We clean warehouses, stations and shopping centres, mostly at night, and cannot find enough staff.
We need an autonomous stand-on scrubber dryer: it cleans by itself, and an operator can also ride on it and steer.

1. Volume: 150 machines a year.
2. Scrub a path at least 600 mm wide, and leave no water behind, in curves too.
3. Carry at least 90 L of clean water and 5 L of detergent, and take all the used water back on board.
4. Keep at least 30 kg on the brushes, on uneven floors and as the bristles wear.
5. Travel at 4 km/h or more. Climb a short 8% ramp with full clean water and a 90 kg operator.
6. At most 1,050 mm wide, 1,800 mm long and 1,500 mm high, and at most 400 kg with batteries and empty tanks.
7. 24 V supply; the main motors are rated at 1,770 W together. Clean level floors for 4.5 hours on one charge.
8. Use our standard battery: 25.6 V, 165 Ah, 190 x 535 x 325 mm, 39 kg, poles on top. Our technicians must reach the batteries on site without dismantling the machine.
9. The operator steps up no more than 300 mm.
10. When driverless, detect people and obstacles all round, and low or overhanging objects ahead. Stop on touch. Have an emergency stop within the operator's reach.
11. Protection IP23; daily contact with water and detergent.
12. If the floor tool catches on a door frame or rack foot, it must come away unharmed.
13. Empty completely over a floor drain, without lifting.

The maker is a general machine builder with its own sheet-metal, welding, machining, printing and assembly shops, and has suppliers for castings, plastics and rubber moulding, extrusions, springs, electronics, coatings and drives.

---

**Loads first**

I budget 340 kg for the machine with batteries. Water and detergent add 107 kg and the operator 90 kg, so it rolls at 537 kg. On an 8% ramp that is 537 x 9.81 x 0.08 = 421 N, and 2% rolling resistance adds 105 N. The drive must push 526 N. Energy settles the batteries. At full rating the main motors take 1,770 W, and electronics, pumps, valve and brake about 150 W. Two standard batteries hold 2 x 25.6 x 165 = 8.45 kWh, or 4.4 h of that. Rolling on the level takes only 105 N x 1.25 m/s = 131 W at the tyre, against the traction motor's 500 W, which should stretch it to 4.5 h.

**Which wheel drives**

Two driven rear wheels with a front castor would steer by speed difference. But they roll behind the brushes, where the floor can be wet, and need two motors, brakes and drivers. I put one driven, steered wheel in front, on floor that is still dry, and two free wheels 825 mm behind it.

One 600 mm disc would just meet the path, but takes 600 mm along the machine. Two 355 mm discs, 330 mm apart across and staggered by 140 mm, take 495 mm and scrub 330 + 355 = 685 mm. They turn in opposite directions.

A 90 L tank ahead of the batteries, 650 mm wide and 320 mm high, would take about 430 mm of length, while the room beside the batteries stayed empty. So the clean-water tank is a ring round the battery well, and the recovery tank lies over both. It tips forward by 60° on two pins to open the well. The 70 mm between the batteries holds two thin steel towers with the lifting actuators.

**The driven wheel**

The bought motor wheel is 250 mm in diameter and gives 45 Nm rated and 140 Nm peak. The ramp needs 526 x 0.125 = 66 Nm, so it is climbed on peak torque, slowly and briefly. At 573°/s the wheel runs 1.25 m/s, or 4.5 km/h.

The wheel hangs on a single-leg fork of 12 mm S355, cut and bent once. I estimate 2,600 N on this wheel, 81 mm from the leg's middle: 211 Nm. Where two screw holes leave 102 mm of width, that gives 86 MPa. A threefold shock gives about 260 MPa, against 355.

Turning the wheel on the spot takes about 0.7 x 2,600 N x 0.02 m = 36 Nm. A 150 W worm motor at 30:1 drives a 20-tooth pinion on a 100-tooth gear and gives 43 Nm. The kingpin runs in two 6208 bearings, 65 mm apart. At peak torque the tyre pushes with 140 / 0.125 = 1,120 N, 389 mm below the upper one, and loads the lower one with 1,120 x 389 / 65 = 6.7 kN, a good third of its static rating. The kingpin is hollow, so the motor cable passes up through it and only twists over the ±90°.

The hand wheel's shaft has 0.35 mm of end play. Its neck and the shaft are each turned to ±0.1 mm in length, and I allow another 0.1 mm for the bush flanges and the clip, 0.3 mm in all. With 0.10 mm of play some shafts would bind, and a rider could then fail to steer. A felt washer, squeezed by 1 mm, takes up the play.

**Brushes and squeegee that follow the floor**

The deck hangs on four parallel arms, 234 mm long. On a single pivot of that length, 10 mm of bristle wear would tilt the discs by 2.4°; parallel arms keep them level. A 1,500 N screw actuator raises the deck by 50 mm and has another 50 mm for wear and load. A rigid actuator would lose the floor in every dip, so its upper end sits on a rocker held by a spring. I estimate 33 to 62 kg on the brushes over the rocker's swing. At 62 kg each brush needs about 304 N x 0.4 x 0.15 m = 18 Nm, the full rating of its gearmotor.

The squeegee is curved and 898 mm across its rear blade, so it overlaps the scrubbed path on both sides. It trails on a vertical pin and swings 12° each way; further, its tips would meet the rear wheels. Two hand knobs sit in slots open to the rear, so a caught squeegee pulls off. Rollers guard its tips.

**Steel below, polyethylene above**

The frame is a weldment of laser-cut plate. With 4,000 N midway between the axles, each rail sees 412 Nm. Its shallowest part there, 58 x 8 mm, reaches 92 MPa even without the top plate's help. Behind the battery well the frame steps down, which puts the tread at 264 mm. Rubber buffers carry the tread from a steel foot plate. On square cut edges the coat is thin, and daily water would rust them, so the cut edges of all coated plates are rounded to 1 mm before welding.

The tanks, nose, lid, console and platform are rotationally moulded. At 150 a year that suits large hollow shapes with simple moulds; thermoformed halves would put a welded seam round each wet tank. The process asks for round corners and one wall thickness: 6 mm in the tanks, 5 mm in the covers. Warm water makes the tank grow, so its bolts sit in slots that point to its middle. Inserts in wet walls lie in closed, welded-in bosses. Lidar housings, suction duct and hand wheel are printed, which needs no tools.

The 570 W suction motor can pull 160 mbar. A relief valve opens at 70 mbar, so that a blocked hose does not crush the tank, and the middle of the tank's floor is arched. Whether the walls bear that vacuum has to be worked out. A level switch stops water and brushes before the float shuts the air off.

**Seeing and stopping**

Two 270° safety lidars hang at opposite corners, front left and rear right, and scan about 200 mm above the floor. Two 3D lidars look ahead, one low and one above the nose; three ultrasonic sensors help at front and sides. Safety edges at the front and both sides, and the safety lidars' fields, take the torque off traction and steering, and the brake closes. The red button also drops the main contactor.

The upper lidar stands where the tank must tip, so its arm folds forward by 50°.

**Wiring, assembly, service**

The main motors draw 1,770 / 24 = 74 A, behind a 150 A fuse and 25 mm² cable. Drivers sit on one panel on the well's rear wall and unscrew from the front. The cables to the front sensors run under the frame plate, inside the rails.

Frame, rear wheels and water units come first, then steering, solution tank and platform. The lifts follow, then the deck, built on a bench, and the squeegee. Panel, suction motor and batteries go down into the well. Nose, recovery tank, lid and console close the machine.

Short screws work loose first. Every machine screw up to 20 mm long that has neither threadlocker nor a lock nut is therefore bought with a locking patch, among them the four that hold the strut which stops the tipped tank.

**Check against the brief**

- Path: met, 685 mm for the 600 asked. Dry floor in curves: missed in the tightest. Turning left about a point 0.4 m from the rear axle's middle, the right brush reaches 895 mm from it, the squeegee only 863 mm. With the brushes down, the controls must keep the steering well under 56°, where both reach equally far; wider curves are to be tested.
- Water: about 100 L clean and 106 L dirty by estimate; to be tested on the first mouldings. Detergent: met, 190 x 162 x 213 mm inside, about 6.4 L (at least 5).
- Brush load: 33 kg at the least by estimate; to be tested.
- Speed: met, 4.5 km/h (at least 4). Ramp: torque met on peak only; grip to be tested, as it needs friction of about 0.3.
- Size: met, within 922 x 1,634 mm, and about 1,360 mm high with the hand wheel turned across (at most 1,050 x 1,800 x 1,500). Mass: met on the 340 kg budget (at most 400); to be weighed.
- Supply and motor rating: met, 24 V and 500 + 2 x 350 + 570 = 1,770 W. Running time: 4.4 h at full rating, and 4.5 h only because the traction motor stays below its rating on level floors; to be tested.
- Batteries: met for reaching them, under the tipped tank; the recovery tank must be emptied before it tips. The console overhangs their rear 217 mm, so the way to lift one out has to be worked out.
- Step: met, 267 mm over the tread's ribs and 283 mm on top of the presence pedal (at most 300).
- Detection and IP23: to be tested; the open vent slots in the console door, beside the computer, need hoods first. Emergency stop: met, on the console in front of the operator, about 850 mm above the tread. Stop on touch: missed at the two corners where the lidar pods stand out, at the bare front right corner, at the rear and along the rear two thirds of the sides. These have no safety edge, and only the lidars protect there. Both pods, that corner, the rear and the rest of the sides must get safety edges too, above the lidars' view and, on the sides, farther out than the swinging squeegee, which reaches 460 mm from the middle. At about 34 mm each they bring the machine to about 990 x 1,670 mm, still within the brief. Beside the solution tank they stand about 100 mm out from its wall, and what carries them there has to be worked out.
- Squeegee release: to be tested.
- Emptying: missed by a little. A motorised valve drains the recovery tank near the front of its floor, but the tank's hollow hinge lugs lie lower and keep about 0.2 L each. The drain hose alone leaves about 27 L. Steel hinge brackets, screwed into welded-in bosses under a closed floor, must replace the lugs; the bosses' strength has to be worked out. That floor must also fall to the valve from both halves of the tank, as it is now level at the front and higher in the middle, and would keep a puddle. The clean-water tank runs out through the strainer's drain plug; its floor is level too, and must fall to the outlet.
- Volume: the processes suit 150 a year; not costed.

A weak spot that remains: the control board's actuator bridges run only for seconds, 100 mm at 15 mm/s being 6.7 s, but they need thermal vias before boards are ordered.

**Bare corners and leftover water**

The model that follows doesn't have the further safety edges, the steel hinge brackets, the falling tank floors, the vent hoods or the steering limit yet, and the control board's layout has no thermal vias. All of them hold up its release.

design.py (build123d, millimetres) builds the pieces and their assembly, and ends with product, the parts list, where each made piece names the folder of its shop programs. Its other words: bodies: what moves as one, the first standing still; joins: how the copies of a body hold; joints: a tree, each at 0 in the pose drawn; stops: copies that meet at the end of a range; loops: pins that close a linkage; couples: gears, screws, belts and cables; rolls: how it runs on the floor; springs: their two ends; cables: drawn only; order: each copy with the way it comes from, and how far; show: about six seconds of the product at work; along: threaded on before the wire is fixed; slings: cloth or cord fast to two bodies; carries: the load of its use; yearly: how many are made in a year; spec: the ratings, loads, sizes and flows of such a product; drives: what moves each axis; tools: tool points with their payload. Part 1 of 6:

FILE: design.py
"""Autonomous stand-on scrubber dryer, 24 V, with two disc brushes.

x points to the operator's left, y runs rearward from the face of the nose, z is up from the floor.
"""
import math
from functools import cache

from build123d import *


# ---------------------------------------------------------------- sculpted skins
# A moulded skin is a loft through rings of corner points. Every corner is rounded, both along its ring and from
# ring to ring. A point is (x, y, z), or (x, y, z, blend across) where it differs from its ring's blend.


def between(a, b, t):
    return [p + (q - p) * t for p, q in zip(a, b)]


def way(a, b):
    length = math.dist(a[:3], b[:3])
    return [(q - p) / length for p, q in zip(a[:3], b[:3])]


def cross(a, b):
    return [a[1] * b[2] - a[2] * b[1], a[2] * b[0] - a[0] * b[2], a[0] * b[1] - a[1] * b[0]]


def on_arc(a, corner, b, t):
    """The point at t on the arc from a to b that rounds the corner."""
    turn = sum(p * q for p, q in zip(way(a, corner), way(corner, b)))
    shares = ((1 - t) ** 2, 2 * t * (1 - t) * math.sqrt((1 + turn) / 2), t * t)
    return [(p * shares[0] + q * shares[1] + r * shares[2]) / sum(shares) for p, q, r in zip(a, corner, b)]


def setbacks(a, b, blend_a, blend_b, beside_a, beside_b):
    """The parts of the edge a-b that the blends at its ends take. A short straight always stays between them."""
    parts = []
    for end, blend, beside in ((a, blend_a, beside_a), (b, blend_b, beside_b)):
        square = min(math.hypot(*cross(way(a, b), way(end, p))) for p in beside) if blend < 50 else 1
        parts.append(blend / (math.dist(a[:3], b[:3]) * max(square, 0.25)))
    if sum(parts) > 0.94:
        small = min(*parts, 0.47)
        parts = [small, 0.94 - small] if parts[0] < parts[1] else [0.94 - small, small]
    return parts


def skin_bands(rings, along, wall, closed):
    """Four sections for every blend and every straight between the rings, set in by wall."""
    count, corners, steps, tiny = len(rings), len(along), (0, 1 / 3, 2 / 3, 1), 1e-4
    grid = [[list(p[:3]) for p in points] for _, points in rings]
    across = [[p[3] if len(p) > 3 else blend for p in points] for blend, points in rings]
    near = lambda i: [k % count for k in (i - 1, i + 1) if closed or 0 <= k < count]
    for i, ring in enumerate(grid):
        for j, point in enumerate(ring):
            k = (j + 1) % corners
            point += setbacks(point, ring[k], along[j], along[k], [grid[n][j] for n in near(i)], [grid[n][k] for n in near(i)])
    straights = []
    for i in range(count - (not closed)):
        k, ends = (i + 1) % count, []
        for j, (a, b) in enumerate(zip(grid[i], grid[k])):
            beside = [[grid[n][j - 1], grid[n][(j + 1) % corners]] for n in (i, k)]
            first, last = setbacks(a, b, across[i][j], across[k][j], *beside)
            ends.append((between(a, b, first), between(b, a, last)))
        straights.append(ends)

    def outline(ring, shift=0):
        ends = [(between(a, b, a[3]), between(b, a, a[4])) for a, b in zip(ring, ring[1:] + ring[:1])]
        points = []
        for j, (a, b) in enumerate(ends):
            points += [on_arc(ends[j - 1][1], ring[j], a, t + shift)[:3] for t in steps]
            points += [between(a, b, t + shift)[:3] for t in steps[1:-1]]
        return points

    def section(ring_at, t):
        here, on, over = outline(ring_at(t)), outline(ring_at(t), tiny), outline(ring_at(t + tiny))
        return [(p, way((0, 0, 0), cross(way(p, q), way(p, r)))) for p, q, r in zip(here, on, over)]

    flats = [[section(lambda s: [between(a, b, s) for a, b in ends], t) for t in steps] for ends in straights]
    bands = list(flats)
    for i in range(not closed, len(straights)):
        arc = lambda s: [on_arc(a[1], c, b[0], s) for a, c, b in zip(straights[i - 1], grid[i], straights[i])]
        bands.append([flats[i - 1][-1], *(section(arc, t) for t in steps[1:-1]), flats[i][0]])
    _, up = max((pair for band in bands for row in band for pair in row), key=lambda pair: pair[0][2])
    inward = -math.copysign(1, up[2]) * wall
    return [[[[c + inward * n for c, n in zip(*pair)] for pair in row] for row in band] for band in bands], len(flats)


def poles(points):
    """The poles of the cubic through four evenly spaced points."""
    inner = lambda row: [(-5 * a + 18 * b - 9 * c + 2 * d) / 6 for a, b, c, d in zip(*row)]
    return [points[0], inner(points), inner(points[::-1]), points[3]]


def skin(rings, along, wall=0, closed=False):
    """The solid inside the rings, or with wall the room inside its wall. Unless closed, the first two rings and the last two lie in a plane."""
    bands, flats = skin_bands(rings, along, wall, closed)
    spans = lambda row: [poles((row + row[:1])[k : k + 4]) for k in range(0, len(row), 3)]
    faces = [Face.make_bezier_surface([poles(line) for line in zip(*patch)]) for band in bands for patch in zip(*map(spans, band))]
    if not closed:
        faces += [Face(Wire([Edge.make_bezier(*span) for span in spans(row)])) for row in (bands[0][0], bands[flats - 1][-1])]
    return Solid(Shell(faces))


def flipped(points):
    return [(-p[0], *p[1:]) for p in points]


def both_sides(rings):
    """The rings of the left side, from outside in, and then those of the right. A ring on the centre plane stands once."""
    return rings + [(blend, flipped(points)) for blend, points in rings[::-1] if points[0][0]]


def at_x(x, outline):
    """An outline of (y, z) at x, which is a number or depends on y."""
    return [(x(y) if callable(x) else x, y, z) for y, z in outline]


def dimple(host, plane, width, height, depth, wall, rim=14, floor=10, draft=3, corner=16, flare=18):
    """A pocket into the plane, or a lug out of it, set in by wall. Its rounded rim follows the host and runs out into it at a flat angle."""

    def level(x, y):
        hits = host.find_intersection_points(Axis(plane.from_local_coords((x, y, 0)), plane.z_dir)) if host else []
        return min((plane.to_local_coords(hit).Z for hit, _ in hits), key=abs, default=0)

    def ring(grow, z, follows):
        x, y = max(width / 2 + grow, 4), max(height / 2 + grow, 4)
        cut = min(0.55 * (corner + grow), 0.6 * y) if corner + grow > 4 else 2
        half = [(x, cut - y), (x, y - cut), (x - cut, y), (0, y), (cut - x, y)]
        return [tuple(plane.from_local_coords((u, v, z + (level(u, v) if follows else 0)))) for u, v in half + [(-u, -v) for u, v in half]]

    levels = [(0, -draft - floor - 3, -depth, False), (floor, -draft, -depth, False), (rim, 0, -flare / 6, True), (6, flare, flare / 6, True), (10, flare + 2, 40, False), (0, 0, 40, False)]
    return skin([(blend, ring(*rest)) for blend, *rest in levels], [0.4 * corner] * 10, wall)


def as_moulded(part, tolerance=0.15):
    """The part with the model tolerance that suits a large moulding; the kernel's own, a ten-millionth, scales with the shape."""
    factor = tolerance / 1e-7
    return part.solid().scale(1 / factor, about=(0, 0, 0)).scale(factor, about=(0, 0, 0))


# ---------------------------------------------------------------- features and places
UP, DOWN, LEFT, RIGHT, FRONT, REAR = (0, 0, 1), (0, 0, -1), (1, 0, 0), (-1, 0, 0), (0, -1, 0), (0, 1, 0)
SIDES = (1, -1)  # left, right
CUT = Mode.SUBTRACT
CLEAR = {3: 3.4, 4: 4.5, 5: 5.5, 6: 6.6, 8: 9}  # clearance holes for metric screws
PITCH = {3: 0.5, 4: 0.7, 5: 0.8, 6: 1, 8: 1.25, 10: 1.5, 22: 1.5, 40: 1.5}
AT = {}  # the places of each piece's copies


def at(x, y, z, pointing=UP, across=None):
    """The place at x, y, z whose z axis points that way."""
    normal = Vector(pointing).normalized()
    across = Vector(across or (REAR if abs(normal.X) > 0.9 else LEFT))
    return Plane((x, y, z), across - normal * across.dot(normal), normal).location


def on(places, *offsets):
    """Each of the offsets on each of the places."""
    return [place * offset for place in places for offset in offsets]


def polar(radius, *angles):
    return [(radius * math.cos(math.radians(a)), radius * math.sin(math.radians(a))) for a in angles]


def corners(x, y):
    return [(x, y), (-x, y), (-x, -y), (x, -y)]


def mirrored(points):
    """Points on the left, and then their images on the right."""
    return list(points) + flipped(points)[::-1]


def corner_arc(a, corner, b, radius):
    """Start, middle and end of the arc that rounds a corner."""
    back, ahead = (a - corner).normalized(), (b - corner).normalized()
    half = math.radians(back.get_angle(ahead)) / 2
    reach = radius / math.tan(half)
    return corner + back * reach, corner + (back + ahead).normalized() * (radius / math.sin(half) - radius), corner + ahead * reach


def rounded_path(points, radii, closed=False):
    points, edges = [Vector(p) for p in points], []
    arcs = [corner_arc(points[k - 1], p, points[(k + 1) % len(points)], r) if r else (p, None, p) for k, (p, r) in enumerate(zip(points, radii))]
    for arc, following in zip(arcs, arcs[1:] + arcs[:closed]):
        if arc[1] is not None:
            edges.append(Edge.make_three_point_arc(*arc))
        if (following[0] - arc[2]).length > 1e-6:
            edges.append(Edge.make_line(arc[2], following[0]))
    return Wire(edges)


def outline(points):
    """The face through points (x, y), or (x, y, radius) at a rounded corner."""
    face = Face(rounded_path([p[:2] for p in points], [p[2] if len(p) > 2 else 0 for p in points], True))
    return face if face.normal_at().Z > 0 else -face


def holes(diameter, points):
    with Locations(*points):
        Circle(diameter / 2, mode=CUT)


def windows(width, height, radius, points):
    with Locations(*points):
        RectangleRounded(width, height, radius, mode=CUT)


def half_section(points):
    """The half section through (diameter, z) of a piece that is round about z."""
    return Plane.XZ * outline([(p[0] / 2, *p[1:]) for p in points])


def ring_section(bore, outside, z0, z1, edge=0):
    if not edge:
        return half_section([(bore, z0), (outside, z0), (outside, z1), (bore, z1)])
    rim = lambda d, e: [(d + 2 * e, z0), (d, z0 + edge), (d, z1 - edge), (d + 2 * e, z1)]
    return half_section(rim(outside, -edge) + rim(bore, edge)[::-1])


def rod(diameter, start, end, mode=Mode.ADD):
    add(Solid.make_cylinder(diameter / 2, math.dist(start, end), Plane(start, z_dir=way(start, end))), mode=mode)


def rods(diameter, points, z0, z1, mode=Mode.ADD):
    add([Solid.make_cylinder(diameter / 2, z1 - z0, Plane((*p, z0))) for p in points], mode=mode)


def block(xs, ys, zs, radius=0, mode=Mode.ADD):
    """A block between these coordinates; its upright edges are rounded."""
    plan = [(xs[0], ys[0], radius), (xs[1], ys[0], radius), (xs[1], ys[1], radius), (xs[0], ys[1], radius)]
    extrude(Pos(0, 0, zs[0]) * outline(plan), zs[1] - zs[0], mode=mode)


def hexagon(across, z):
    return Pos(0, 0, z) * outline(polar(across / math.sqrt(3), *range(0, 360, 60)))


def frame_shape(width, length, radius, grow, z):
    """A window's outline, grown all round, at the level z."""
    return Pos(0, 0, z) * outline([(x, y, radius + grow) for x, y in corners(width / 2 + grow, length / 2 + grow)])


def stop_slot(centre, radius, first, last, pin):
    """The arc in which a pin runs from one angle to the other; it has play across, and none at the ends."""
    play = math.degrees(0.15 / radius)
    with Locations(centre):
        SlotArc(Edge.make_circle(radius, start_angle=first + play, end_angle=last - play), pin + 0.3, mode=CUT)


def band_section(inner, outer, z0, z1):
    """The section of a strip that is rolled about z."""
    return ring_section(2 * inner, 2 * outer, z0, z1)


def radial_holes(diameter, radius, z, angles):
    for (x0, y0), (x1, y1) in zip(polar(radius - 12, *angles), polar(radius + 12, *angles)):
        rod(diameter, (x0, y0, z), (x1, y1, z), CUT)


# ---------------------------------------------------------------- standard parts
CAP_HEADS = {4: (7, 4, 3), 5: (8.5, 5, 4), 6: (10, 6, 5), 8: (13, 8, 6)}  # ISO 4762: head, its height, key
BUTTON_HEADS = {4: (7.6, 2.2, 2.5), 5: (9.5, 2.75, 3), 6: (10.5, 3.3, 4), 8: (14, 4.4, 5)}  # ISO 7380
PAN_HEADS = {2.9: (5.5, 2.4), 3: (5.6, 2.4), 4.2: (8, 3.5)}  # ISO 7045 and tapping screws
E_CLIPS = {8: (16, 1), 12: (23, 1.3)}  # DIN 6799, by groove: outside, thickness
PIN_GROOVES = {10: 8, 16: 12}
INSERTS = {6: (9, 14), 8: (12, 18)}  # blind brass inserts: outside, length
BOSSES = {6: (16, 18), 8: (20, 22)}  # polyethylene spin-weld bosses that are moulded round such inserts, and closed behind them
SPIN_MELT = 0.1  # by which they are larger than their holes
TAPPING_PILOT = {2.9: 2.3, 4.2: 3.3}
SHOULDER, SHOULDER_HEAD, SHOULDER_OVER = 10, 7, 0.25  # ISO 7379 with M8; its shoulder is that much over length
BUSH_FLANGE, BUSH_PLAY = 1, 0.06
WASHER_M6 = (6.4, 12, 1.6)  # ISO 7089
# Extension springs: wire, outside, coils, free and fitted length. Their rates are 1.6, 1.3 and 18 N/mm.
SPRINGS = {"Spring": (2.2, 20, 22, 84, 100), "Arm spring": (2.2, 20, 28, 84, 113), "Load spring": (4.5, 32, 9.5, 94, 98)}


def shank(d, length):
    tip = min(0.12 * d, 0.6)
    return [(0, -length), (d - 2 * tip, -length), (d, tip - length), (d, 0)]


@cache
def make_cap_screw(d, length):
    head, high, key = CAP_HEADS[d]
    with BuildPart() as screw:
        revolve(half_section([*shank(d, length), (head, 0), (head, 0.9 * high), (0.9 * head, high), (0, high)]), Axis.Z)
        extrude(hexagon(key, 0.45 * high), high, mode=CUT)
    return screw.part


@cache
def make_button_screw(d, length):
    head, high, key = BUTTON_HEADS[d]
    with BuildPart() as screw:
        revolve(half_section([*shank(d, length), (head, 0), (head, 0.15 * high), (0.85 * head, 0.55 * high), (0.5 * head, high), (0, high)]), Axis.Z)
        extrude(hexagon(key, 0.4 * high), high, mode=CUT)
    return screw.part


@cache
def make_pan_screw(d, length):
    head, high = PAN_HEADS[d]
    thread = [(0, -length), (0.2 * d, -length), (d, 0.8 * d - length), (d, 0)] if d in TAPPING_PILOT else shank(d, length)
    with BuildPart() as screw:
        revolve(half_section([*thread, (head, 0), (head, 0.5 * high), (0.62 * head, high), (0, high)]), Axis.Z)
        for x, y in ((0.25, 0.06), (0.06, 0.25)):
            block((-x * head, x * head), (-y * head, y * head), (0.5 * high, high), mode=CUT)
    return screw.part


@cache
def make_hex_bolt(length):
    with BuildPart() as bolt:
        revolve(half_section([*shank(8, length), (0, 0)]), Axis.Z)
        extrude(hexagon(13, 0), 5.3)
    return bolt.part


@cache
def make_nut(d=8, across=13, high=6.8):
    with BuildPart() as nut:
        extrude(hexagon(across, 0), high)
        rod(d, (0, 0, 0), (0, 0, high), CUT)
    return nut.part


@cache
def make_lock_nut():
    """ISO 7040, M6."""
    with BuildPart() as nut:
        extrude(hexagon(10, 0), 5.2)
        revolve(half_section([(0, 5.2), (9.4, 5.2), (8, 7), (0, 7)]), Axis.Z)
        rod(6, (0, 0, 0), (0, 0, 7), CUT)
    return nut.part


@cache
def make_clinch_nut():
    with BuildPart() as nut:
        revolve(half_section([(4, -0.9), (5.4, -0.9), (5.4, 0), (7.9, 0), (7.9, 2), (4, 2)]), Axis.Z)
    return nut.part


@cache
def make_ring(bore, outside, high, edge=0):
    """A washer, a bearing's ring or a length of tube."""
    with BuildPart() as ring:
        revolve(ring_section(bore, outside, 0, high, edge), Axis.Z)
    return ring.part


@cache
def make_dowel(d, length):
    with BuildPart() as dowel:
        revolve(half_section([(0, 0), (0.8 * d, 0), (d, 0.1 * d), (d, length - 0.1 * d), (0.8 * d, length), (0, length)]), Axis.Z)
    return dowel.part


@cache
def make_e_clip(groove):
    outside, thick = E_CLIPS[groove]
    with BuildPart() as clip:
        revolve(ring_section(groove, outside, 0, thick), Axis.Z)
        block((0, outside), (-0.43 * groove, 0.43 * groove), (0, thick), mode=CUT)
    return clip.part


@cache
def make_clevis_pin(d, grip):
    """A headed pin whose groove begins at grip under the head."""
    groove, shaft = PIN_GROOVES[d], d - 0.04
    far = grip + E_CLIPS[groove][1] + 0.05
    tip = [(groove, -grip), (groove, -far), (shaft, -far), (shaft, -far - 2.2), (shaft - 1.6, -far - 3), (0, -far - 3)]
    with BuildPart() as pin:
        revolve(half_section([(0, 3), (d + 4, 3), (d + 5, 2.5), (d + 5, 0), (shaft, 0), (shaft, -grip), *tip]), Axis.Z)
    return pin.part


def clips_on(pins, d, grip):
    """The places of the E-clips on these pins; each opens toward the pin's x."""
    return on(pins, Pos(0, 0, -grip - E_CLIPS[PIN_GROOVES[d]][1] - 0.02))


@cache
def make_shoulder_screw(length):
    end, shoulder = length + SHOULDER_OVER, SHOULDER - 0.03
    with BuildPart() as screw:
        revolve(half_section([(0, -end - 13), (6.8, -end - 13), (8, -end - 12.4), (8, -end), (shoulder, -end), (shoulder, 0), (16, 0), (16, 6.4), (14.8, SHOULDER_HEAD), (0, SHOULDER_HEAD)]), Axis.Z)
        extrude(hexagon(5, 3), 4, mode=CUT)
    return screw.part


@cache
def make_bush(bore, length, outside=None):
    """A flanged polymer bush; the flange stands on z = 0 and the sleeve hangs below."""
    outside = outside or bore + 2
    with BuildPart() as bush:
        revolve(half_section([(bore + BUSH_PLAY, BUSH_FLANGE), (outside + 6, BUSH_FLANGE), (outside + 6, 0), (outside, 0), (outside, 1.5 - length), (outside - 0.6, 1 - length), (bore + BUSH_PLAY, 1 - length)]), Axis.Z)
    return bush.part


@cache
def make_insert(d):
    outside, length = INSERTS[d]
    with BuildPart() as insert:
        revolve(half_section([(d, 0), (outside, 0), (outside, 1 - length), (outside - 2, -length), (0, -length), (0, 1.5 - length), (d, 1.5 - length)]), Axis.Z)
    return insert.part


@cache
def make_boss(d):
    outside, length = BOSSES[d][0] + SPIN_MELT, BOSSES[d][1]
    with BuildPart() as boss:
        revolve(half_section([(0, 0), (outside, 0), (outside, 1.5 - length), (outside - 3, -length), (0, -length)]), Axis.Z)
        rod(INSERTS[d][0], (0, 0, 0), (0, 0, -INSERTS[d][1]), CUT)
    return boss.part


@cache
def make_pillar(length, stud):
    """An M6 hexagon pillar with a stud below and a tapped hole above."""
    with BuildPart() as pillar:
        extrude(hexagon(10, 0), length)
        revolve(half_section([*shank(6, stud), (0, 0)]), Axis.Z)
        rod(6, (0, 0, length - 14), (0, 0, length), CUT)
    return pillar.part


@cache
def make_key(width, length):
    """A DIN 6885 parallel key; it stands on z = 0 with its inner face on x = 0."""
    with BuildPart() as key:
        with BuildSketch(Plane.YZ):
            with Locations((0, length / 2)):
                SlotOverall(length, width, rotation=90)
        extrude(amount=width)
    return key.part


@cache
def make_cap(bore, high):
    """A domed plastic cap for a head."""
    outside = bore + 4
    with BuildPart() as cap:
        revolve(half_section([(bore, 0), (outside, 0), (outside, high, 0.35 * outside), (0, high), (0, high - 2), (bore, high - 2, 0.35 * outside - 2)]), Axis.Z)
    return cap.part


@cache
def make_grommet(length, width, wall):
    """A rubber grommet for a slot or a round hole of this size, in a wall from z = 0 down."""
    shape = lambda grow, z: frame_shape(length, width, width / 2, grow, z)
    with BuildPart() as grommet:
        extrude(shape(3, 0), 2)
        extrude(shape(0, -wall), wall)
        extrude(shape(3, -wall - 2), 2)
        extrude(shape(-3, -wall - 2), wall + 4, mode=CUT)
    return grommet.part


@cache
def spring_of(name):
    wire, outside, _, _, fitted = SPRINGS[name]
    with BuildPart() as spring:
        revolve(ring_section(outside - 2 * wire, outside, 0, fitted), Axis.Z)
    return spring.part


def make_spring():
    return spring_of("Spring")


def make_arm_spring():
    return spring_of("Arm spring")


def make_load_spring():
    return spring_of("Load spring")


def spring_between(start, end, name="Spring"):
    """The place of a spring that is hooked on these two points."""
    middle, along = Vector(between(start, end, 0.5)), Vector(way(start, end))
    return at(*(middle - along * SPRINGS[name][4] / 2), along)


# ---------------------------------------------------------------- the mouldings' skins
TANK_WALL = 6
COVER_WALL = 5
FRAME_TOP = 330
HINGE_Y, HINGE_Z = 160, 612  # the axis on which the recovery tank tips
TANK_FRONT_Z, TANK_SEAT_Z = 658, 758  # underside of the recovery tank
LUG_X, LUG_WIDTH, LUG_LENGTH, LUG_DROP = 190, 88, 58, 80
MOUTH_SLOPE = 16  # of the floor under the lid
MOUTH = Plane((0, 500, 1067), (1, 0, 0), (0, -math.sin(math.radians(MOUTH_SLOPE)), math.cos(math.radians(MOUTH_SLOPE))))
LID_GAP = 7


def mouth_z(y, above=0):
    return MOUTH.origin.Z + (y - MOUTH.origin.Y) * math.tan(math.radians(MOUTH_SLOPE)) + above / math.cos(math.radians(MOUTH_SLOPE))


def scoop(outline):
    """The floor of the scoop in the tank's side, with its draft."""
    return [(295 + 0.02 * y + 0.025 * z, y, z) for y, z in outline]


FLOOR_RIB = 55  # the middle of the floor is arched, against the vacuum


def tank_middle(xs, front, arch=0):
    """A ring of the recovery tank between the ridges: its front, the floor under the lid, the slot for the console, the underside."""
    rest = [(y, mouth_z(y)) for y in (400, 620, 742)] + [(765, 1060), (784, 970), (800, 890), (814, 830), (828, TANK_SEAT_Z - 4), (600, 728 + arch), (262, TANK_FRONT_Z)]
    return front + [(x, y, z) for x, (y, z) in zip(xs, rest)]


def tank_under(x_rear, x_front):
    return [(x_rear, 880, TANK_SEAT_Z), (x_rear - 5, 600, 728), (x_front, 262, TANK_FRONT_Z)]


# Side outlines, each from the lower front corner over the top and back along the underside.
TANK_RINGS = both_sides([
    (0, scoop([(545, 800), (575, 870), (592, 898), (612, 915), (660, 930), (765, 950), (860, 958), (945, 962), (958, 915), (965, 868), (940, 848), (860, 846), (640, 818), (590, 809)])),
    (12, scoop([(478, 762), (525, 872), (548, 920), (572, 948), (634, 965), (765, 988), (870, 998), (985, 1005), (998, 920), (1005, 840), (968, 812), (865, 812), (615, 784), (545, 772)])),
    (12, [(323, 425, 744), (336, 496, 876), (340, 524, 928), (344, 552, 968), (349, 622, 988), (350, 762, 1011), (349, 880, 1021), (344, 1012, 1029), (340, 1030, 922), (337, 1038, 828), *scoop([(990, 788), (870, 788), (606, 756), (492, 741)])]),
    (23, [(280, 162, 658, 30), (283, 165, 872, 43), (286, 215, 930, 30), (296, 280, 968), (318, 392, 1014), (346, 622, 1082), (347, 860, 1100), (340, 1030, 1108, 22), (338, 1066, 960, 30), (336, 1092, 812, 32), (334, 1020, 758), *tank_under(331, 292)]),
    (19, [(241, 112, 658, 8), (232, 111, 864, 45), (250, 185, 936), (274, 282, 992), (292, 408, 1054), (316, 625, 1112), (318, 850, 1124), (304, 1008, 1146), (290, 1088, 1040, 26), (285, 1128, 812, 26), (285, 1070, 758), *tank_under(299, 225)]),
    (14, [(200, 103, 658), (161, 94, 864), (192, 176, 932), (208, 274, 984), (226, 410, 1052), (242, 622, 1120), (244, 850, 1138), (242, 1009, 1146), (240, 1098, 1095), (240, 1134, 812), (240, 1078, 758), *tank_under(245, 205)]),
    (11, [(160, 99, 658), (120, 87, 863), (152, 174, 990, 18), (171, 266, 1022), (196, 404, 1089), (218, 620, 1168), (220, 850, 1184), (218, 975, 1184), (212, 1101, 1104), (210, 1138, 814), (210, 1092, 758), *tank_under(200, 165)]),
    (14, [(125, 97, 658), (92, 83, 863), (118, 168, 996), (146, 259, 1028), (170, 400, 1090), (188, 618, 1172), (188, 850, 1186), (188, 961, 1184), (185, 1099, 1103), (183, 1135, 812), (181, 1060, 758), (199, 881, 758), (177, 596, 727), (125, 262, 658)]),
    (8, tank_middle([165, 184, 185, 185, 185, 183, 169, 125, 148, 95], [(90, 93, 663), (62, 81, 863), (84, 163, 996), (128, 256, mouth_z(256))])),
    (12, tank_middle([70] * 8 + [70, 73], [(46, 99, 685), (40, 78, 860), (41, 161, 996), (66, 256, mouth_z(256))], FLOOR_RIB)),
    (12, tank_middle([25] * 10, [(22, 146, 691), (29, 136, 848), (28, 200, 956), (21, 262, mouth_z(262))], FLOOR_RIB)),
])
TANK_ALONG = [18, 20, 24, 40, 110, 130, 90, 26, 26, 16, 16, 32, 90, 40]
GRIP = Plane((344, 925, 1066), (0, 1, 0.08), (1, 0.04, 0.06))
TRAY, TRAY_DEPTH = Plane((272, 915, 1137), (0, 1, 0.05), (0.2, -0.05, 1)), 22
LUG_ROOT = Plane((LUG_X, HINGE_Y, TANK_FRONT_Z))


@cache
def tank_skin(wall=0):
    host = skin(TANK_RINGS, TANK_ALONG)
    left = [dimple(host, GRIP, 145, 46, TRAY_DEPTH, -wall, draft=6, flare=20), dimple(host, TRAY, 155, 58, TRAY_DEPTH, -wall, draft=13, floor=8, corner=23, flare=20)]
    lug = dimple(None, LUG_ROOT, LUG_WIDTH, LUG_LENGTH, LUG_DROP - 1, wall, rim=8, floor=22, draft=1, corner=20, flare=14)
    return skin(TANK_RINGS, TANK_ALONG, wall).cut(*left, *(p.mirror(Plane.YZ) for p in left)).fuse(lug, lug.mirror(Plane.YZ))


def lid_under(*places):
    return [(x, y, mouth_z(y, LID_GAP)) for x, y in places]


def lid_x(y):
    return 131 + 0.07 * y


LID_REAR = 740
LID_RINGS = both_sides([
    (0, at_x(lid_x, [(480, 1110), (480, 1122), (505, 1134), (545, 1148), (585, 1158), (605, 1162), (625, 1166), (645, 1169), (645, 1157), (590, 1142), (530, 1124)])),
    (14, at_x(lid_x, [(430, 1100), (430, 1114), (480, 1137), (540, 1162), (590, 1174), (620, 1179), (650, 1182), (713, 1183), (704, 1154), (600, 1130), (510, 1104)])),
    (12, [(145, 271, 1020, 24), (132, 256, 1054, 24), (158, 378, 1126), (168, 520, 1181), (173, 620, 1200), (176, 672, 1203), (176, 705, 1204), (174, LID_REAR, 1204), *lid_under((174, LID_REAR), (173, 600), (147, 365))]),
    (9, [(102, 234, 1019, 16), (106, 242, 1060, 16), (132, 364, 1142), (140, 520, 1188), (143, 620, 1203), (143, 676, 1206), (143, 705, 1208), (143, LID_REAR, 1207), *lid_under((143, LID_REAR), (140, 600), (117, 345))]),
    (10, [(84, 227, 1020), (90, 237, 1064), (120, 360, 1148), (128, 518, 1194), (128, 620, 1208), (120, 672, 1210), (114, 705, 1212), (116, LID_REAR, 1212), *lid_under((112, LID_REAR), (112, 600), (92, 345))]),
    (11, [(64, 225, 1020), (66, 234, 1066), (78, 360, 1151), (82, 516, 1201), (84, 620, 1217), (84, 678, 1220), (84, 706, 1245), (80, LID_REAR, 1247), *lid_under((84, LID_REAR), (84, 600), (68, 345))]),
    (10, [(42, 223, 1020), (43, 232, 1068), (42, 360, 1152), (48, 515, 1203), (52, 620, 1219), (62, 680, 1221), (56, 707, 1247), (56, LID_REAR, 1247), *lid_under((56, LID_REAR), (56, 600), (44, 345))]),
    (14, [(20, 236, 1018), (20, 246, 1054), (22, 372, 1128), (33, 505, 1178, 9), (36, 630, 1178, 9), (19, 655, 1221), (28, 707, 1245), (28, LID_REAR, 1247), *lid_under((28, LID_REAR), (28, 600), (18, 345))]),
])
LID_ALONG = [17, 13, 85, 40, 14, 12, 11, 12, 14, 40, 30]


@cache
def lid_skin(wall=0):
    return skin(LID_RINGS, LID_ALONG, wall)


WHEEL_LEAN = 15
WHEEL_SEAT = Plane((0, 818, 1234), (1, 0, 0), (0, math.sin(math.radians(WHEEL_LEAN)), math.cos(math.radians(WHEEL_LEAN))))
PANEL_LEAN = 11
PANEL = Plane((0, 1005, 1198), (1, 0, 0), (0, math.sin(math.radians(PANEL_LEAN)), math.cos(math.radians(PANEL_LEAN))))
BEACON_X, BEACON_Y, BEACON_Z = 130, 852, 1162
CONSOLE_FRONT, CONSOLE_REAR, CONSOLE_SIDE, SHELF_Z, BODY_SEAT_Z = 748, 1205, 172, 1112, 754


def seat_z(plane, y):
    return plane.origin.Z - (y - plane.origin.Y) * plane.z_dir.Y / plane.z_dir.Z


def console_ring(x, head, corner=(1102, seat_z(PANEL, 1102))):
    rest = [(918, seat_z(PANEL, 918)), corner, (1112, SHELF_Z), (CONSOLE_REAR, SHELF_Z), (CONSOLE_REAR, BODY_SEAT_Z), (1078, BODY_SEAT_Z), (1040, 880), (CONSOLE_FRONT + 36, 1108)]
    return at_x(x, head + rest)


def console_head(front, crest):
    return [(CONSOLE_FRONT, 1152), (CONSOLE_FRONT, front), (800, crest), (808, BEACON_Z), (896, BEACON_Z)]


CONSOLE_TOWER = [(CONSOLE_FRONT, 1152)] + [(y, seat_z(WHEEL_SEAT, y)) for y in (CONSOLE_FRONT, 785, 825, 889)]
CONSOLE_RINGS = both_sides([
    (0, at_x(CONSOLE_SIDE, [(770, 1158), (770, 1178), (779, 1178), (789, 1140), (912, 1136), (938, 1180), (1005, 1164), (1078, 1080), (1170, 1077), (1170, 789), (1096, 775), (1068, 898), (800, 1126)])),
    (13, console_ring(CONSOLE_SIDE, console_head(1204, 1204), (1030, seat_z(PANEL, 1030)))),
    (10, console_ring(137, console_head(1208, 1208))),
    (4, console_ring(98, console_head(1220, 1210))),
    (14, console_ring(67, CONSOLE_TOWER)),
])
CONSOLE_ALONG = [16, 20, 11, 6, 6, 11, 14, 8, 20, 13, 11, 60, 30]


@cache
def console_skin(wall=0):
    return skin(CONSOLE_RINGS, CONSOLE_ALONG, wall)


# The solution tank is a ring round the battery well. Its sections start at the foot of the well and go out, up and back over the top.
WELL_X, WELL_FRONT, WELL_REAR, BODY_FRONT, CHEEK_Z, NOTCH_Z, DAM_Z = 255, 250, 1062, 124, 652, 566, 578


def body_front(x, x_low, x_well, x_step, x_back, step, top, y_step, z_low):
    front = [(across, BODY_FRONT + DRAFT * (z - FRAME_TOP), z) for across, z in ((x_low, FRAME_TOP), (x_low, 363), (x_low, z_low), (x_step, step))]
    return [(x_well, FOOT_FRONT, FRAME_TOP), *front, (x_back, y_step, step), (x, 218, top), (x_well, WELL_FRONT, top)]


WELL_FOOT, FOOT_FRONT, FOOT_REAR, DRAFT = WELL_X + 7, WELL_FRONT - 6, WELL_REAR + 6, 0.016  # the well widens downward
BODY_RINGS = both_sides([
    (27, body_front(55, 22, 40, 73, 74, 510, DAM_Z, 204, 380)),
    (18, body_front(109, 109, 114, 84, 86, CHEEK_Z, CHEEK_Z, 193, 542)),
    (20, body_front(131, 113, 146, 128, 136, CHEEK_Z, CHEEK_Z, 204, 551)),
    (16, body_front(189, 174, 180, 143, 147, NOTCH_Z, CHEEK_Z, 195, 487)),
    (14, body_front(190, 188, 200, 236, 221, NOTCH_Z, CHEEK_Z, 193, 488)),
    (12, body_front(273, 252, 215, 259, 255, CHEEK_Z, CHEEK_Z, 207, 544)),
    (38, [(WELL_X, FOOT_FRONT, FRAME_TOP, 20), (296, 200, FRAME_TOP), (292, 142, 420), (293, 130, 543), (293, 131, CHEEK_Z, 22), (302, 212, CHEEK_Z, 20), (274, 217, CHEEK_Z, 31), (WELL_X - 10, WELL_FRONT, CHEEK_Z, 22)]),
    (53, [(WELL_X, 273, FRAME_TOP), (302, 317, FRAME_TOP), (308, 317, 360), (310, 298, 471), (312, 288, 556), (313, 280, 583), (312, 297, 658), (WELL_X - 9, 306, 659)]),
    (60, [(WELL_FOOT, 612, FRAME_TOP), (340, 595, FRAME_TOP), (350, 595, 405), (353, 600, 500), (356, 599, 600), (359, 606, 700), (340, 600, 722), (WELL_X - 4, 592, 721)]),
    (90, [(WELL_FOOT, 850, FRAME_TOP), (332, 780, FRAME_TOP), (355, 760, 420), (362, 760, 500), (371, 745, 530), (376, 749, 720), (345, 850, BODY_SEAT_Z), (WELL_X - 3, 850, BODY_SEAT_Z)]),
    (57, [(WELL_FOOT, 1002, FRAME_TOP), (331, 976, FRAME_TOP), (340, 1030, 385), (352, 1040, 575), (366, 1033, 646), (369, 1017, 718), (338, 1037, BODY_SEAT_Z), (WELL_X - 3, 1002, BODY_SEAT_Z)]),
    (44, [(WELL_FOOT, FOOT_REAR, FRAME_TOP, 24), (307, 1110, FRAME_TOP), (330, 1146, 376), (343, 1192, 544), (354, 1237, 633), (354, 1300, 672), (345, 1150, BODY_SEAT_Z), (WELL_X - 3, WELL_REAR, BODY_SEAT_Z, 24)]),
    (38, [(199, FOOT_REAR, FRAME_TOP), (207, 1106, FRAME_TOP), (215, 1150, 376), (225, 1197, 541), (241, 1187, 562), (222, 1304, 674), (230, 1160, BODY_SEAT_Z), (200, WELL_REAR, BODY_SEAT_Z)]),
    (16, [(136, FOOT_REAR, FRAME_TOP), (140, 1110, FRAME_TOP), (140, 1150, 376), (145, 1197, 545), (150, 1232, 620), (157, 1280, 691), (178, 1222, BODY_SEAT_Z), (128, WELL_REAR, BODY_SEAT_Z)]),
])
BODY_ALONG = [16, 16, 18, 5, 43, 24, 13, 17]


@cache
def body_skin(wall=0):
    return skin(BODY_RINGS, BODY_ALONG, wall, closed=True)


# The nose is a band round the front. Its sections start at the outer lower edge and go up, over the top and down the inside.
NOSE_BACK, NOSE_UNDER, BUMPER_Z = 118, 286, 371


def belt_x(y):
    return 359.5 + 0.0985 * y


def wing_x(y):
    return 275 + 0.146 * y


def belt(y, z):
    return (belt_x(y), y, z)


def wing(y, z):
    return (wing_x(y), y, z)


NOSE_RINGS = both_sides([
    (0, [(x, 682, z) for x, z in ((408, 314), (408, 328), (408, 340), (408, 364), (409, 366), (396, 374), (392, 348), (392, 332), (392, 316), (396, 310), (403, 316), (409, 307))]),
    (15, [belt(682, 301), belt(682, 318), belt(682, 342), belt(682, 354), belt(682, 384), wing(682, 388), wing(682, 347), wing(682, 316), wing(682, 298), (394, 682, 298), (400, 682, 298), (412, 682, 293)]),
    (16, [belt(615, 292), belt(605, 345), belt(605, 372), belt(596, 382), belt(598, 420), wing(598, 422), wing(600, 377), wing(610, 322), (345, 611, 289), (330, 617, 235), (368, 620, 234), (384, 604, 279)]),
    (9, [belt(505, NOSE_UNDER), belt(470, 398), (400, 448, 419), (399, 436, 441), (397, 461, 456), wing(469, 456), wing(431, 436), wing(501, 320), (300, 506, 290), (286, 505, 113), (328, 506, 112), (373, 505, 283)]),
    (49, [belt(445, NOSE_UNDER), belt(425, 414), (388, 404, 446), (402, 423, 456), (410, 541, 691), wing(562, 694), wing(423, 460), wing(445, 320), (288, 445, 290), (272, 448, 39), (314, 444, 36), (366, 445, 282)]),
    (10, [belt(390, NOSE_UNDER), belt(375, 421), (384, 358, 444), (396, 362, 477), (402, 518, 751), wing(536, 759), wing(416, 480), wing(390, 320), (282, 390, 290), (262, 388, 35), (304, 402, 32), (358, 390, NOSE_UNDER)]),
    (42, [belt(295, NOSE_UNDER), belt(290, 421), (378, 290, 438), (391, 311, 470), (380, 289, 656), wing(273, 657), wing(313, 480), wing(288, 320), (274, 300, 290), (252, 305, 36), (294, 299, 30), (342, 294, NOSE_UNDER)]),
    (36, [belt(221, NOSE_UNDER), belt(215, 426), (373, 217, 434), (379, 232, 449), (371, 226, 516), wing(203, 532), wing(215, 494), wing(215, 320), (268, 215, 290), (246, 217, 125), (284, 213, 125), (330, 210, NOSE_UNDER)]),
    (115, [belt(48, NOSE_UNDER), belt(48, 399), belt(48, 428), belt(48, 444), (364, 48, 502), (*wing(NOSE_BACK, 534), 26), (*wing(NOSE_BACK, 470), 26), (*wing(NOSE_BACK, 320), 26), (262, NOSE_BACK, 285, 45), (230, NOSE_BACK, 210, 31), (256, 88, 214, 53), (308, 82, NOSE_UNDER, 60)]),
    (242, [(0, -24, NOSE_UNDER), (0, -24, 412), (0, -24, 428), (0, -24, 444), (0, -22, 488), (0, NOSE_BACK, 516), (0, NOSE_BACK, 470), (0, NOSE_BACK, 330), (0, NOSE_BACK, 280), (0, NOSE_BACK, 195), (0, 80, 200), (0, 10, 276)]),
])
NOSE_ALONG = [13, 8, 6, 7, 14, 22, 12, 6, 18, 15, 14, 10]


@cache
def nose_skin(wall=0):
    return skin(NOSE_RINGS, NOSE_ALONG, wall)


PLATFORM_X, SKIRT_X, TREAD_Z, FOOT_Z = 316, 278, 264, 222


def platform_slab(x, x_rear, rear):
    return [(x, 1121, FOOT_Z), (x, 1116, TREAD_Z), (x, 1160, TREAD_Z), (x, 1220, TREAD_Z), (x_rear, rear - 12, TREAD_Z), (x_rear, rear, 168), (x_rear - 14, rear - 40, 168), (x_rear - 18, rear - 58, FOOT_Z), (x, 1300, FOOT_Z), (x, 1230, FOOT_Z), (x, 1170, FOOT_Z)]


PLATFORM_SIDE = [(864, 260), (885, 304), (1065, 295), (1115, TREAD_Z), (1345, TREAD_Z), (1361, 187), (1326, 169), (1278, 196), (1180, 204), (1105, 159), (993, 171)]
PLATFORM_RINGS = both_sides([
    (0, at_x(PLATFORM_X, [(880, 264), (901, 261), (1045, 267), (1110, 244), (1310, 244), (1325, 193), (1305, 212), (1270, 229), (1175, 230), (1100, 196), (1026, 194)])),
    (13, [(*p, 40) if p[1] > 1340 else p for p in at_x(PLATFORM_X, PLATFORM_SIDE)]),
    (23, [*at_x(SKIRT_X, PLATFORM_SIDE[:3]), (SKIRT_X, 1112, TREAD_Z), (278, 1455, TREAD_Z, 45), (288, 1464, 169, 45), *at_x(SKIRT_X, [(1354, 160), *PLATFORM_SIDE[7:]])]),
    (12, [(277, 1073, FOOT_Z), (266, 1069, 251), (228, 1160, TREAD_Z), (231, 1228, TREAD_Z), (225, 1505, TREAD_Z, 30), (237, 1513, 169, 30), (248, 1448, 168, 30), (262, 1320, FOOT_Z), (270, 1230, FOOT_Z), (270, 1163, FOOT_Z), (274, 1110, FOOT_Z)]),
    (30, platform_slab(192, 165, 1556)),
    (120, [(0, *p[1:]) for p in platform_slab(0, 0, 1574)]),
])
PLATFORM_ALONG = [13, 33, 46, 25, 16, 15, 13, 12, 35, 22, 20]


@cache
def platform_skin(wall=0):
    return skin(PLATFORM_RINGS, PLATFORM_ALONG, wall)


# ---------------------------------------------------------------- frame: a weldment of 6 and 8 plate
PLATE, THICK_PLATE = 6, 8
FRAME_UNDER, FOOT_UNDER = FRAME_TOP - THICK_PLATE, FOOT_Z - THICK_PLATE
RAIL_X, RAIL_Z, CROSS_Y = 238, 264, 1068
RAIL_FACE = RAIL_X + THICK_PLATE
AXLE_Y, AXLE_Z, AXLE_TUBE, AXLE_HALF = 1175, 100, 40, 285
STEER_Y, PINION_X = 350, -120
HOUSING_BARREL, HOUSING_SCREWS = 96, polar(58, *range(30, 360, 60))
STEER_MOTOR_SCREWS = corners(38, 38)
ARM_PIVOT_Y, ARM_PIVOT_ZS, ARM_BOSS, BOSS_PILOT = 520, (290, 215), 14, 12
DECK_Y, ACTUATOR_Z, TAIL_Y = 760, 480, 940
# Each actuator hangs on a rocker, which a load spring holds on its stop: y of the eye, the pivot, y of the spring's hook, swing.
ROCKERS = {"Deck rocker": (DECK_Y, (665, 498), 709, 22), "Squeegee rocker": (TAIL_Y, (895, 473), 849, -18)}
HOOK_HOLE, HOOK_TAB, HOOK_Z = 6, 14, 452
ANCHOR_Z = HOOK_Z - SPRINGS["Load spring"][4]
TOWER_X, TOWER = 20.5, 4
SQUEEGEE_PIVOT_Y, SQUEEGEE_PIVOT_Z, PIVOT_LUG_X = 1040, 235, 50
BATTERY_X, BATTERY_Y, BATTERY = 35, 430, (190, 535, 325)
BATTERY_TOP, HOLD_DOWN_Y, HOLD_DOWN_SCREWS = FRAME_TOP + BATTERY[2], 665, ((0, -16), (0, 16))
PAD_FREE, PAD_FITTED = 10, 7
TOWER_TOP = BATTERY_TOP + PAD_FITTED - THICK_PLATE
RISER_X, RISER_Y, RISER_FOOT, RISER_TOP, DUCT_TUBE = -214, 1030, 300, 722, 40
CABLE_SLOTS, CABLE_SLOT = ((130, 1005), (-125, 1005)), (110, 36)
NOSE_WAYS, GROMMET_HOLE = ((75, 270), (-75, 270)), 32
BODY_BOLTS = mirrored([(100, 185), (278, 300), (285, 620), (286, 960), (120, 1088)])
BODY_MIDDLE, BODY_GROWTH = (0, 640), 2.5  # the tank's bolts sit in slots that point to its middle, so that it can grow with warm water
NOSE_BOLTS, CHIN_BOLT = mirrored([(150, 240), (150, 300)]) + [(0, 300)], (0, 240)
PLATFORM_SCREWS, PLATFORM_BOLT = mirrored([(190, 1180), (130, 1385)]), (1011, 242)
FOOT_SWITCH, FOOT_SWITCH_SCREWS = (0, 1245), ((-17, 0), (17, 0))
TREAD_BUFFERS, TREAD_BUFFER = mirrored([(75, 1240), (75, 1335), (75, 1425), (195, 1290)]) + [(0, 1320)], (30, 35)
SUCTION_X, SUCTION_Y, SUCTION_PILLARS = 120, 340, corners(62, 62)
SHELF_PILLARS = [(SUCTION_X + x, SUCTION_Y + y) for x, y in SUCTION_PILLARS if x > 0] + [(-200, 259), (-228, 410)]
WATER_X, OUTLET_Y, CAN_OUTLET = 165, 190, (-190, 390)
WATER_UNITS = {"Strainer": (WATER_X, 300), "Water valve": (WATER_X, 440), "Water pump": (55, 535), "Mixing block": (-45, 535), "Dosing pump": (-140, 535)}
UNIT_SCREWS = ((-32, 0), (32, 0))
EXHAUST, EXHAUST_FOOT, EXHAUST_TOP = (214, 402), 296, 436
SUMP, SUMP_TUBE, LOW_SWITCH = (-220, 275), 32, (0, 190)  # under the lowest point of the recovery tank, and of the solution tank
SENSOR_ARM_X, SENSOR_HINGE, SENSOR_STOP_RADIUS, SENSOR_STOP_ANGLE, SENSOR_FOLD = -150, (28, 444), 24, 60, 50
SENSOR_STOP = tuple(a + b for a, b in zip(SENSOR_HINGE, *polar(SENSOR_STOP_RADIUS, SENSOR_STOP_ANGLE)))
SENSOR_SPRING_FOOT, CHEEK_HALF = (108, 446), 25.5
CHIN_SCREWS = ((-28, 160), (28, 160))
STRUT_X, STRUT_FOOT = 222, (330, 356)
PIN_HOLE = 10.2


def shifted(points, dx, dy):
    return [(x + dx, y + dy) for x, y in points]


def make_frame_plate():
    with BuildPart() as plate:
        with BuildSketch():
            add(outline(mirrored([(240, BODY_FRONT, 10), (284, 168, 20), (305, 600, 200), (305, 1090, 10), (290, 1104, 10)])))
            holes(HOUSING_BARREL + 0.4, [(0, STEER_Y)])
            holes(CLEAR[8], shifted(HOUSING_SCREWS, 0, STEER_Y))
            for bolt in BODY_BOLTS:
                SlotCenterPoint(bolt, between(bolt, BODY_MIDDLE, BODY_GROWTH / math.dist(bolt, BODY_MIDDLE)), CLEAR[8], mode=CUT)
            holes(50.3, [(PINION_X, STEER_Y)])
            holes(DUCT_TUBE + 0.3, [(RISER_X, RISER_Y), EXHAUST])
            holes(SUMP_TUBE - 3, [SUMP, LOW_SWITCH])
            windows(40, 64, 19, [(WATER_X, OUTLET_Y + 10)])
            holes(GROMMET_HOLE, [CAN_OUTLET])
            holes(6, shifted(STEER_MOTOR_SCREWS, PINION_X, STEER_Y) + SHELF_PILLARS)
            holes(5, [p for place in WATER_UNITS.values() for p in shifted(UNIT_SCREWS, *place)] + shifted([p[::-1] for p in UNIT_SCREWS], *SUMP))
            windows(2 * TOWER_X - 2, 60, 8, [(0, DECK_Y), (0, TAIL_Y)])
            windows(70, 70, 20, [(SUCTION_X, SUCTION_Y)])  # the suction motor's cooling air comes in here
            windows(110, 150, 25, [(x, y) for x in (130, -130) for y in (680, 860)])
            with Locations(*CABLE_SLOTS):
                SlotOverall(*CABLE_SLOT, mode=CUT)
        extrude(amount=THICK_PLATE)
    return plate.part


@cache
def make_rail():
    under = [(165, RAIL_Z, 10), (455, RAIL_Z, 30), (497, 195, 15), (543, 195, 15), (585, RAIL_Z, 30), (950, RAIL_Z, 30), (990, 222, 15), (1024, 222, 15), (1024, 150, 40), (1130, 62, 30), (1210, 62, 30), (1262, 160, 30), (1315, 190, 8)]
    with BuildPart() as rail:
        with BuildSketch(Plane.YZ):
            add(outline([(165, FRAME_UNDER), *under, (1315, FOOT_UNDER), (CROSS_Y + PLATE, FOOT_UNDER, 10), (CROSS_Y + PLATE, FRAME_UNDER)]))
            holes(AXLE_TUBE + 0.3, [(AXLE_Y, AXLE_Z)])
            holes(BOSS_PILOT + 0.2, [(ARM_PIVOT_Y, z) for z in ARM_PIVOT_ZS])
            holes(8, [PLATFORM_BOLT])
        extrude(amount=THICK_PLATE)
    return rail.part


def make_front_plate():
    tongue = [(SENSOR_ARM_X + 38, FRAME_TOP, 6), (SENSOR_ARM_X + 38, 490, 6), (SENSOR_ARM_X - 38, 490, 6), (SENSOR_ARM_X - 38, FRAME_TOP)]
    with BuildPart() as plate:
        with BuildSketch(Plane.XZ):
            add(outline([(-172, 215, 12), (-48, 215, 12), (-48, 135, 10), (48, 135, 10), (48, 215, 12), (172, 215, 12), (188, FRAME_TOP), *tongue]))
            holes(CLEAR[8], NOSE_BOLTS)
            holes(8, [CHIN_BOLT])
            holes(CLEAR[6], CHIN_SCREWS)
            holes(GROMMET_HOLE, NOSE_WAYS)
        extrude(amount=PLATE)
    return plate.part

def make_cross_plate():
    with BuildPart() as plate:
        with BuildSketch(Plane.XZ):
            add(outline(mirrored([(RAIL_X, FRAME_UNDER), (RAIL_X, 262), (170, 262, 15), (150, 226, 10), (30, 226, 6), (30, 275, 12)])))
        extrude(amount=PLATE)
    return plate.part


def make_foot_plate():
    with BuildPart() as plate:
        with BuildSketch():
            add(outline(mirrored([(RAIL_X + 4, 1100, 4), (RAIL_X + 4, 1310, 10), (120, 1455, 40)])))
            holes(CLEAR[6], PLATFORM_SCREWS)
            holes(CLEAR[8], TREAD_BUFFERS)
            holes(16, [FOOT_SWITCH])
            holes(CLEAR[5], shifted(FOOT_SWITCH_SCREWS, *FOOT_SWITCH))
        extrude(amount=THICK_PLATE)
    return plate.part


@cache
def make_tower():
    peak = [(720, 540, 20), (HOLD_DOWN_Y + 30, TOWER_TOP), (HOLD_DOWN_Y - 30, TOWER_TOP), (610, 500, 40)]
    with BuildPart() as tower:
        with BuildSketch(Plane.YZ):
            add(outline([(610, FRAME_TOP), (965, FRAME_TOP), (965, 504, 15), (805, 504, 20), (785, 540, 15), *peak]))
            for eye_y, pivot, hook_y, swing in ROCKERS.values():
                reach, rise = eye_y - pivot[0], ACTUATOR_Z - pivot[1]
                rest = math.degrees(math.atan2(rise, reach))
                holes(PIN_HOLE, [pivot])
                stop_slot(pivot, math.hypot(reach, rise), *sorted((rest, rest + swing)), 10)
                windows(70, 90, 20, [(hook_y, 405)])  # the spring is hooked through this
        extrude(amount=TOWER)
    return tower.part


def make_tower_cap():
    with BuildPart() as cap:
        with BuildSketch():
            RectangleRounded(2 * TOWER_X + 20, 60, 3)
            holes(8, HOLD_DOWN_SCREWS)
        extrude(amount=THICK_PLATE)
    return cap.part


@cache
def make_spring_lug():
    half, top = HOOK_TAB / 2, ANCHOR_Z + (HOOK_TAB - HOOK_HOLE) / 2
    with BuildPart() as lug:
        with BuildSketch(Plane.YZ):
            add(outline([(-16, FRAME_TOP), (16, FRAME_TOP), (half, top - 20, 10), (half, top, half), (-half, top, half), (-half, top - 20, 10)]))
            holes(HOOK_HOLE, [(0, ANCHOR_Z - HOOK_HOLE / 2)])
        extrude(amount=PLATE)
    return lug.part


@cache
def make_battery_stop():
    with BuildPart() as stop:
        with BuildSketch(Plane.XZ):
            add(outline([(-30, 0), (30, 0), (30, 20, 6), (-30, 20, 6)]))
        extrude(amount=PLATE)
    return stop.part


@cache
def make_pivot_lug():
    y, z = SQUEEGEE_PIVOT_Y, SQUEEGEE_PIVOT_Z
    with BuildPart() as lug:
        with BuildSketch(Plane.YZ):
            add(outline([(y - 55, FRAME_UNDER), (y - 22, z - 24, 18), (CROSS_Y, z - 24, 14), (CROSS_Y, FRAME_UNDER)]))
            holes(16.2, [(y, z)])
        extrude(amount=PLATE)
    return lug.part


@cache
def make_sensor_cheek():
    y, z = SENSOR_HINGE
    with BuildPart() as cheek:
        with BuildSketch(Plane.YZ):
            add(outline([(y - 13, z - 13, 13), (NOSE_BACK, z - 13), (NOSE_BACK, 484), (y + 8, 478, 10), (y - 13, z + 8, 10)]))
            holes(PIN_HOLE, [SENSOR_HINGE])
            holes(6, [SENSOR_STOP, SENSOR_SPRING_FOOT])
        extrude(amount=PLATE)
    return cheek.part


def make_strut_lug():
    y, z = STRUT_FOOT
    with BuildPart() as lug:
        with BuildSketch(Plane.YZ):
            add(outline([(y - 26, FRAME_TOP), (y + 26, FRAME_TOP), (y + 12, z + 14, 12), (y - 12, z + 14, 12)]))
            holes(PIN_HOLE, [STRUT_FOOT])
        extrude(amount=THICK_PLATE)
    return lug.part


@cache
def make_arm_boss():
    with BuildPart() as boss:
        revolve(half_section([(8, -5), (BOSS_PILOT - 1, -5), (BOSS_PILOT, -4.5), (BOSS_PILOT, 0), (22, 0), (22, ARM_BOSS - 0.5), (21, ARM_BOSS), (8, ARM_BOSS)]), Axis.Z)
    return boss.part


def make_axle_tube():
    with BuildPart() as tube:
        revolve(ring_section(AXLE_TUBE - 10, AXLE_TUBE, 0, 2 * AXLE_HALF), Axis.Z)
    return tube.part


def make_riser():
    with BuildPart() as riser:
        revolve(ring_section(DUCT_TUBE - 4, DUCT_TUBE, 0, RISER_TOP - RISER_FOOT), Axis.Z)
    return riser.part


def make_exhaust_pipe():
    with BuildPart() as pipe:
        revolve(ring_section(DUCT_TUBE - 4, DUCT_TUBE, 0, EXHAUST_TOP - EXHAUST_FOOT), Axis.Z)
    return pipe.part


def pair(x, thick, y=0, z=0):
    """The places of two like plates that stand along y with their inner faces at +-x."""
    return [Pos(x, y, z), Pos(-x - thick, y, z)]


BATTERY_MIDDLE = (BATTERY_X + BATTERY[0] / 2, BATTERY_Y + BATTERY[1] / 2)
AT["Frame plate"] = [Pos(0, 0, FRAME_UNDER)]
AT["Rail"] = pair(RAIL_X, THICK_PLATE)
AT["Front plate"] = [Pos(0, BODY_FRONT, 0)]
AT["Cross plate"] = [Pos(0, CROSS_Y + PLATE, 0)]
AT["Foot plate"] = [Pos(0, 0, FOOT_UNDER)]
AT["Tower"] = pair(TOWER_X, TOWER)
AT["Tower cap"] = [Pos(0, HOLD_DOWN_Y, TOWER_TOP)]
AT["Spring lug"] = [Pos(-PLATE / 2, hook_y, 0) for _, _, hook_y, _ in ROCKERS.values()]
AT["Battery stop"] = [Pos(s * BATTERY_MIDDLE[0], y, FRAME_TOP) for s in SIDES for y in (BATTERY_Y - 0.5, BATTERY_Y + BATTERY[1] + PLATE + 0.5)]
AT["Battery stop"] += [at(s * (BATTERY_X + BATTERY[0] + 0.5), BATTERY_MIDDLE[1], FRAME_TOP, UP, (0, s, 0)) for s in SIDES]
AT["Battery stop"] += [at(s * (BATTERY_X - 0.5), BATTERY_Y + 45, FRAME_TOP, UP, (0, -s, 0)) for s in SIDES]
AT["Pivot lug"] = pair(PIVOT_LUG_X, PLATE)
AT["Sensor cheek"] = on([Pos(SENSOR_ARM_X, 0, 0)], *pair(CHEEK_HALF, PLATE))
AT["Strut lug"] = [Pos(STRUT_X + 10.4, 0, 0)]
AT["Arm boss"] = [at(s * RAIL_FACE, ARM_PIVOT_Y, z, (s, 0, 0)) for s in SIDES for z in ARM_PIVOT_ZS]
AT["Axle tube"] = [at(-AXLE_HALF, AXLE_Y, AXLE_Z, LEFT)]
AT["Riser"] = [Pos(RISER_X, RISER_Y, RISER_FOOT)]
AT["Exhaust pipe"] = [Pos(*EXHAUST, EXHAUST_FOOT)]
AT["Slot grommet"] = [Pos(*place, FRAME_TOP) for place in CABLE_SLOTS]
AT["Tube grommet"] = [Pos(*CAN_OUTLET, FRAME_TOP)]
AT["Front grommet"] = [at(x, BODY_FRONT, z, REAR) for x, z in NOSE_WAYS]

# ---------------------------------------------------------------- rear wheels
WHEEL_X, WHEEL_WIDTH, WHEEL_RIM = 319, 42, 128
B6205 = (25, 33.6, 52, 15)  # bore, where the rings meet, outside, width
WHEEL_SPACER = WHEEL_WIDTH - 2 * B6205[3]
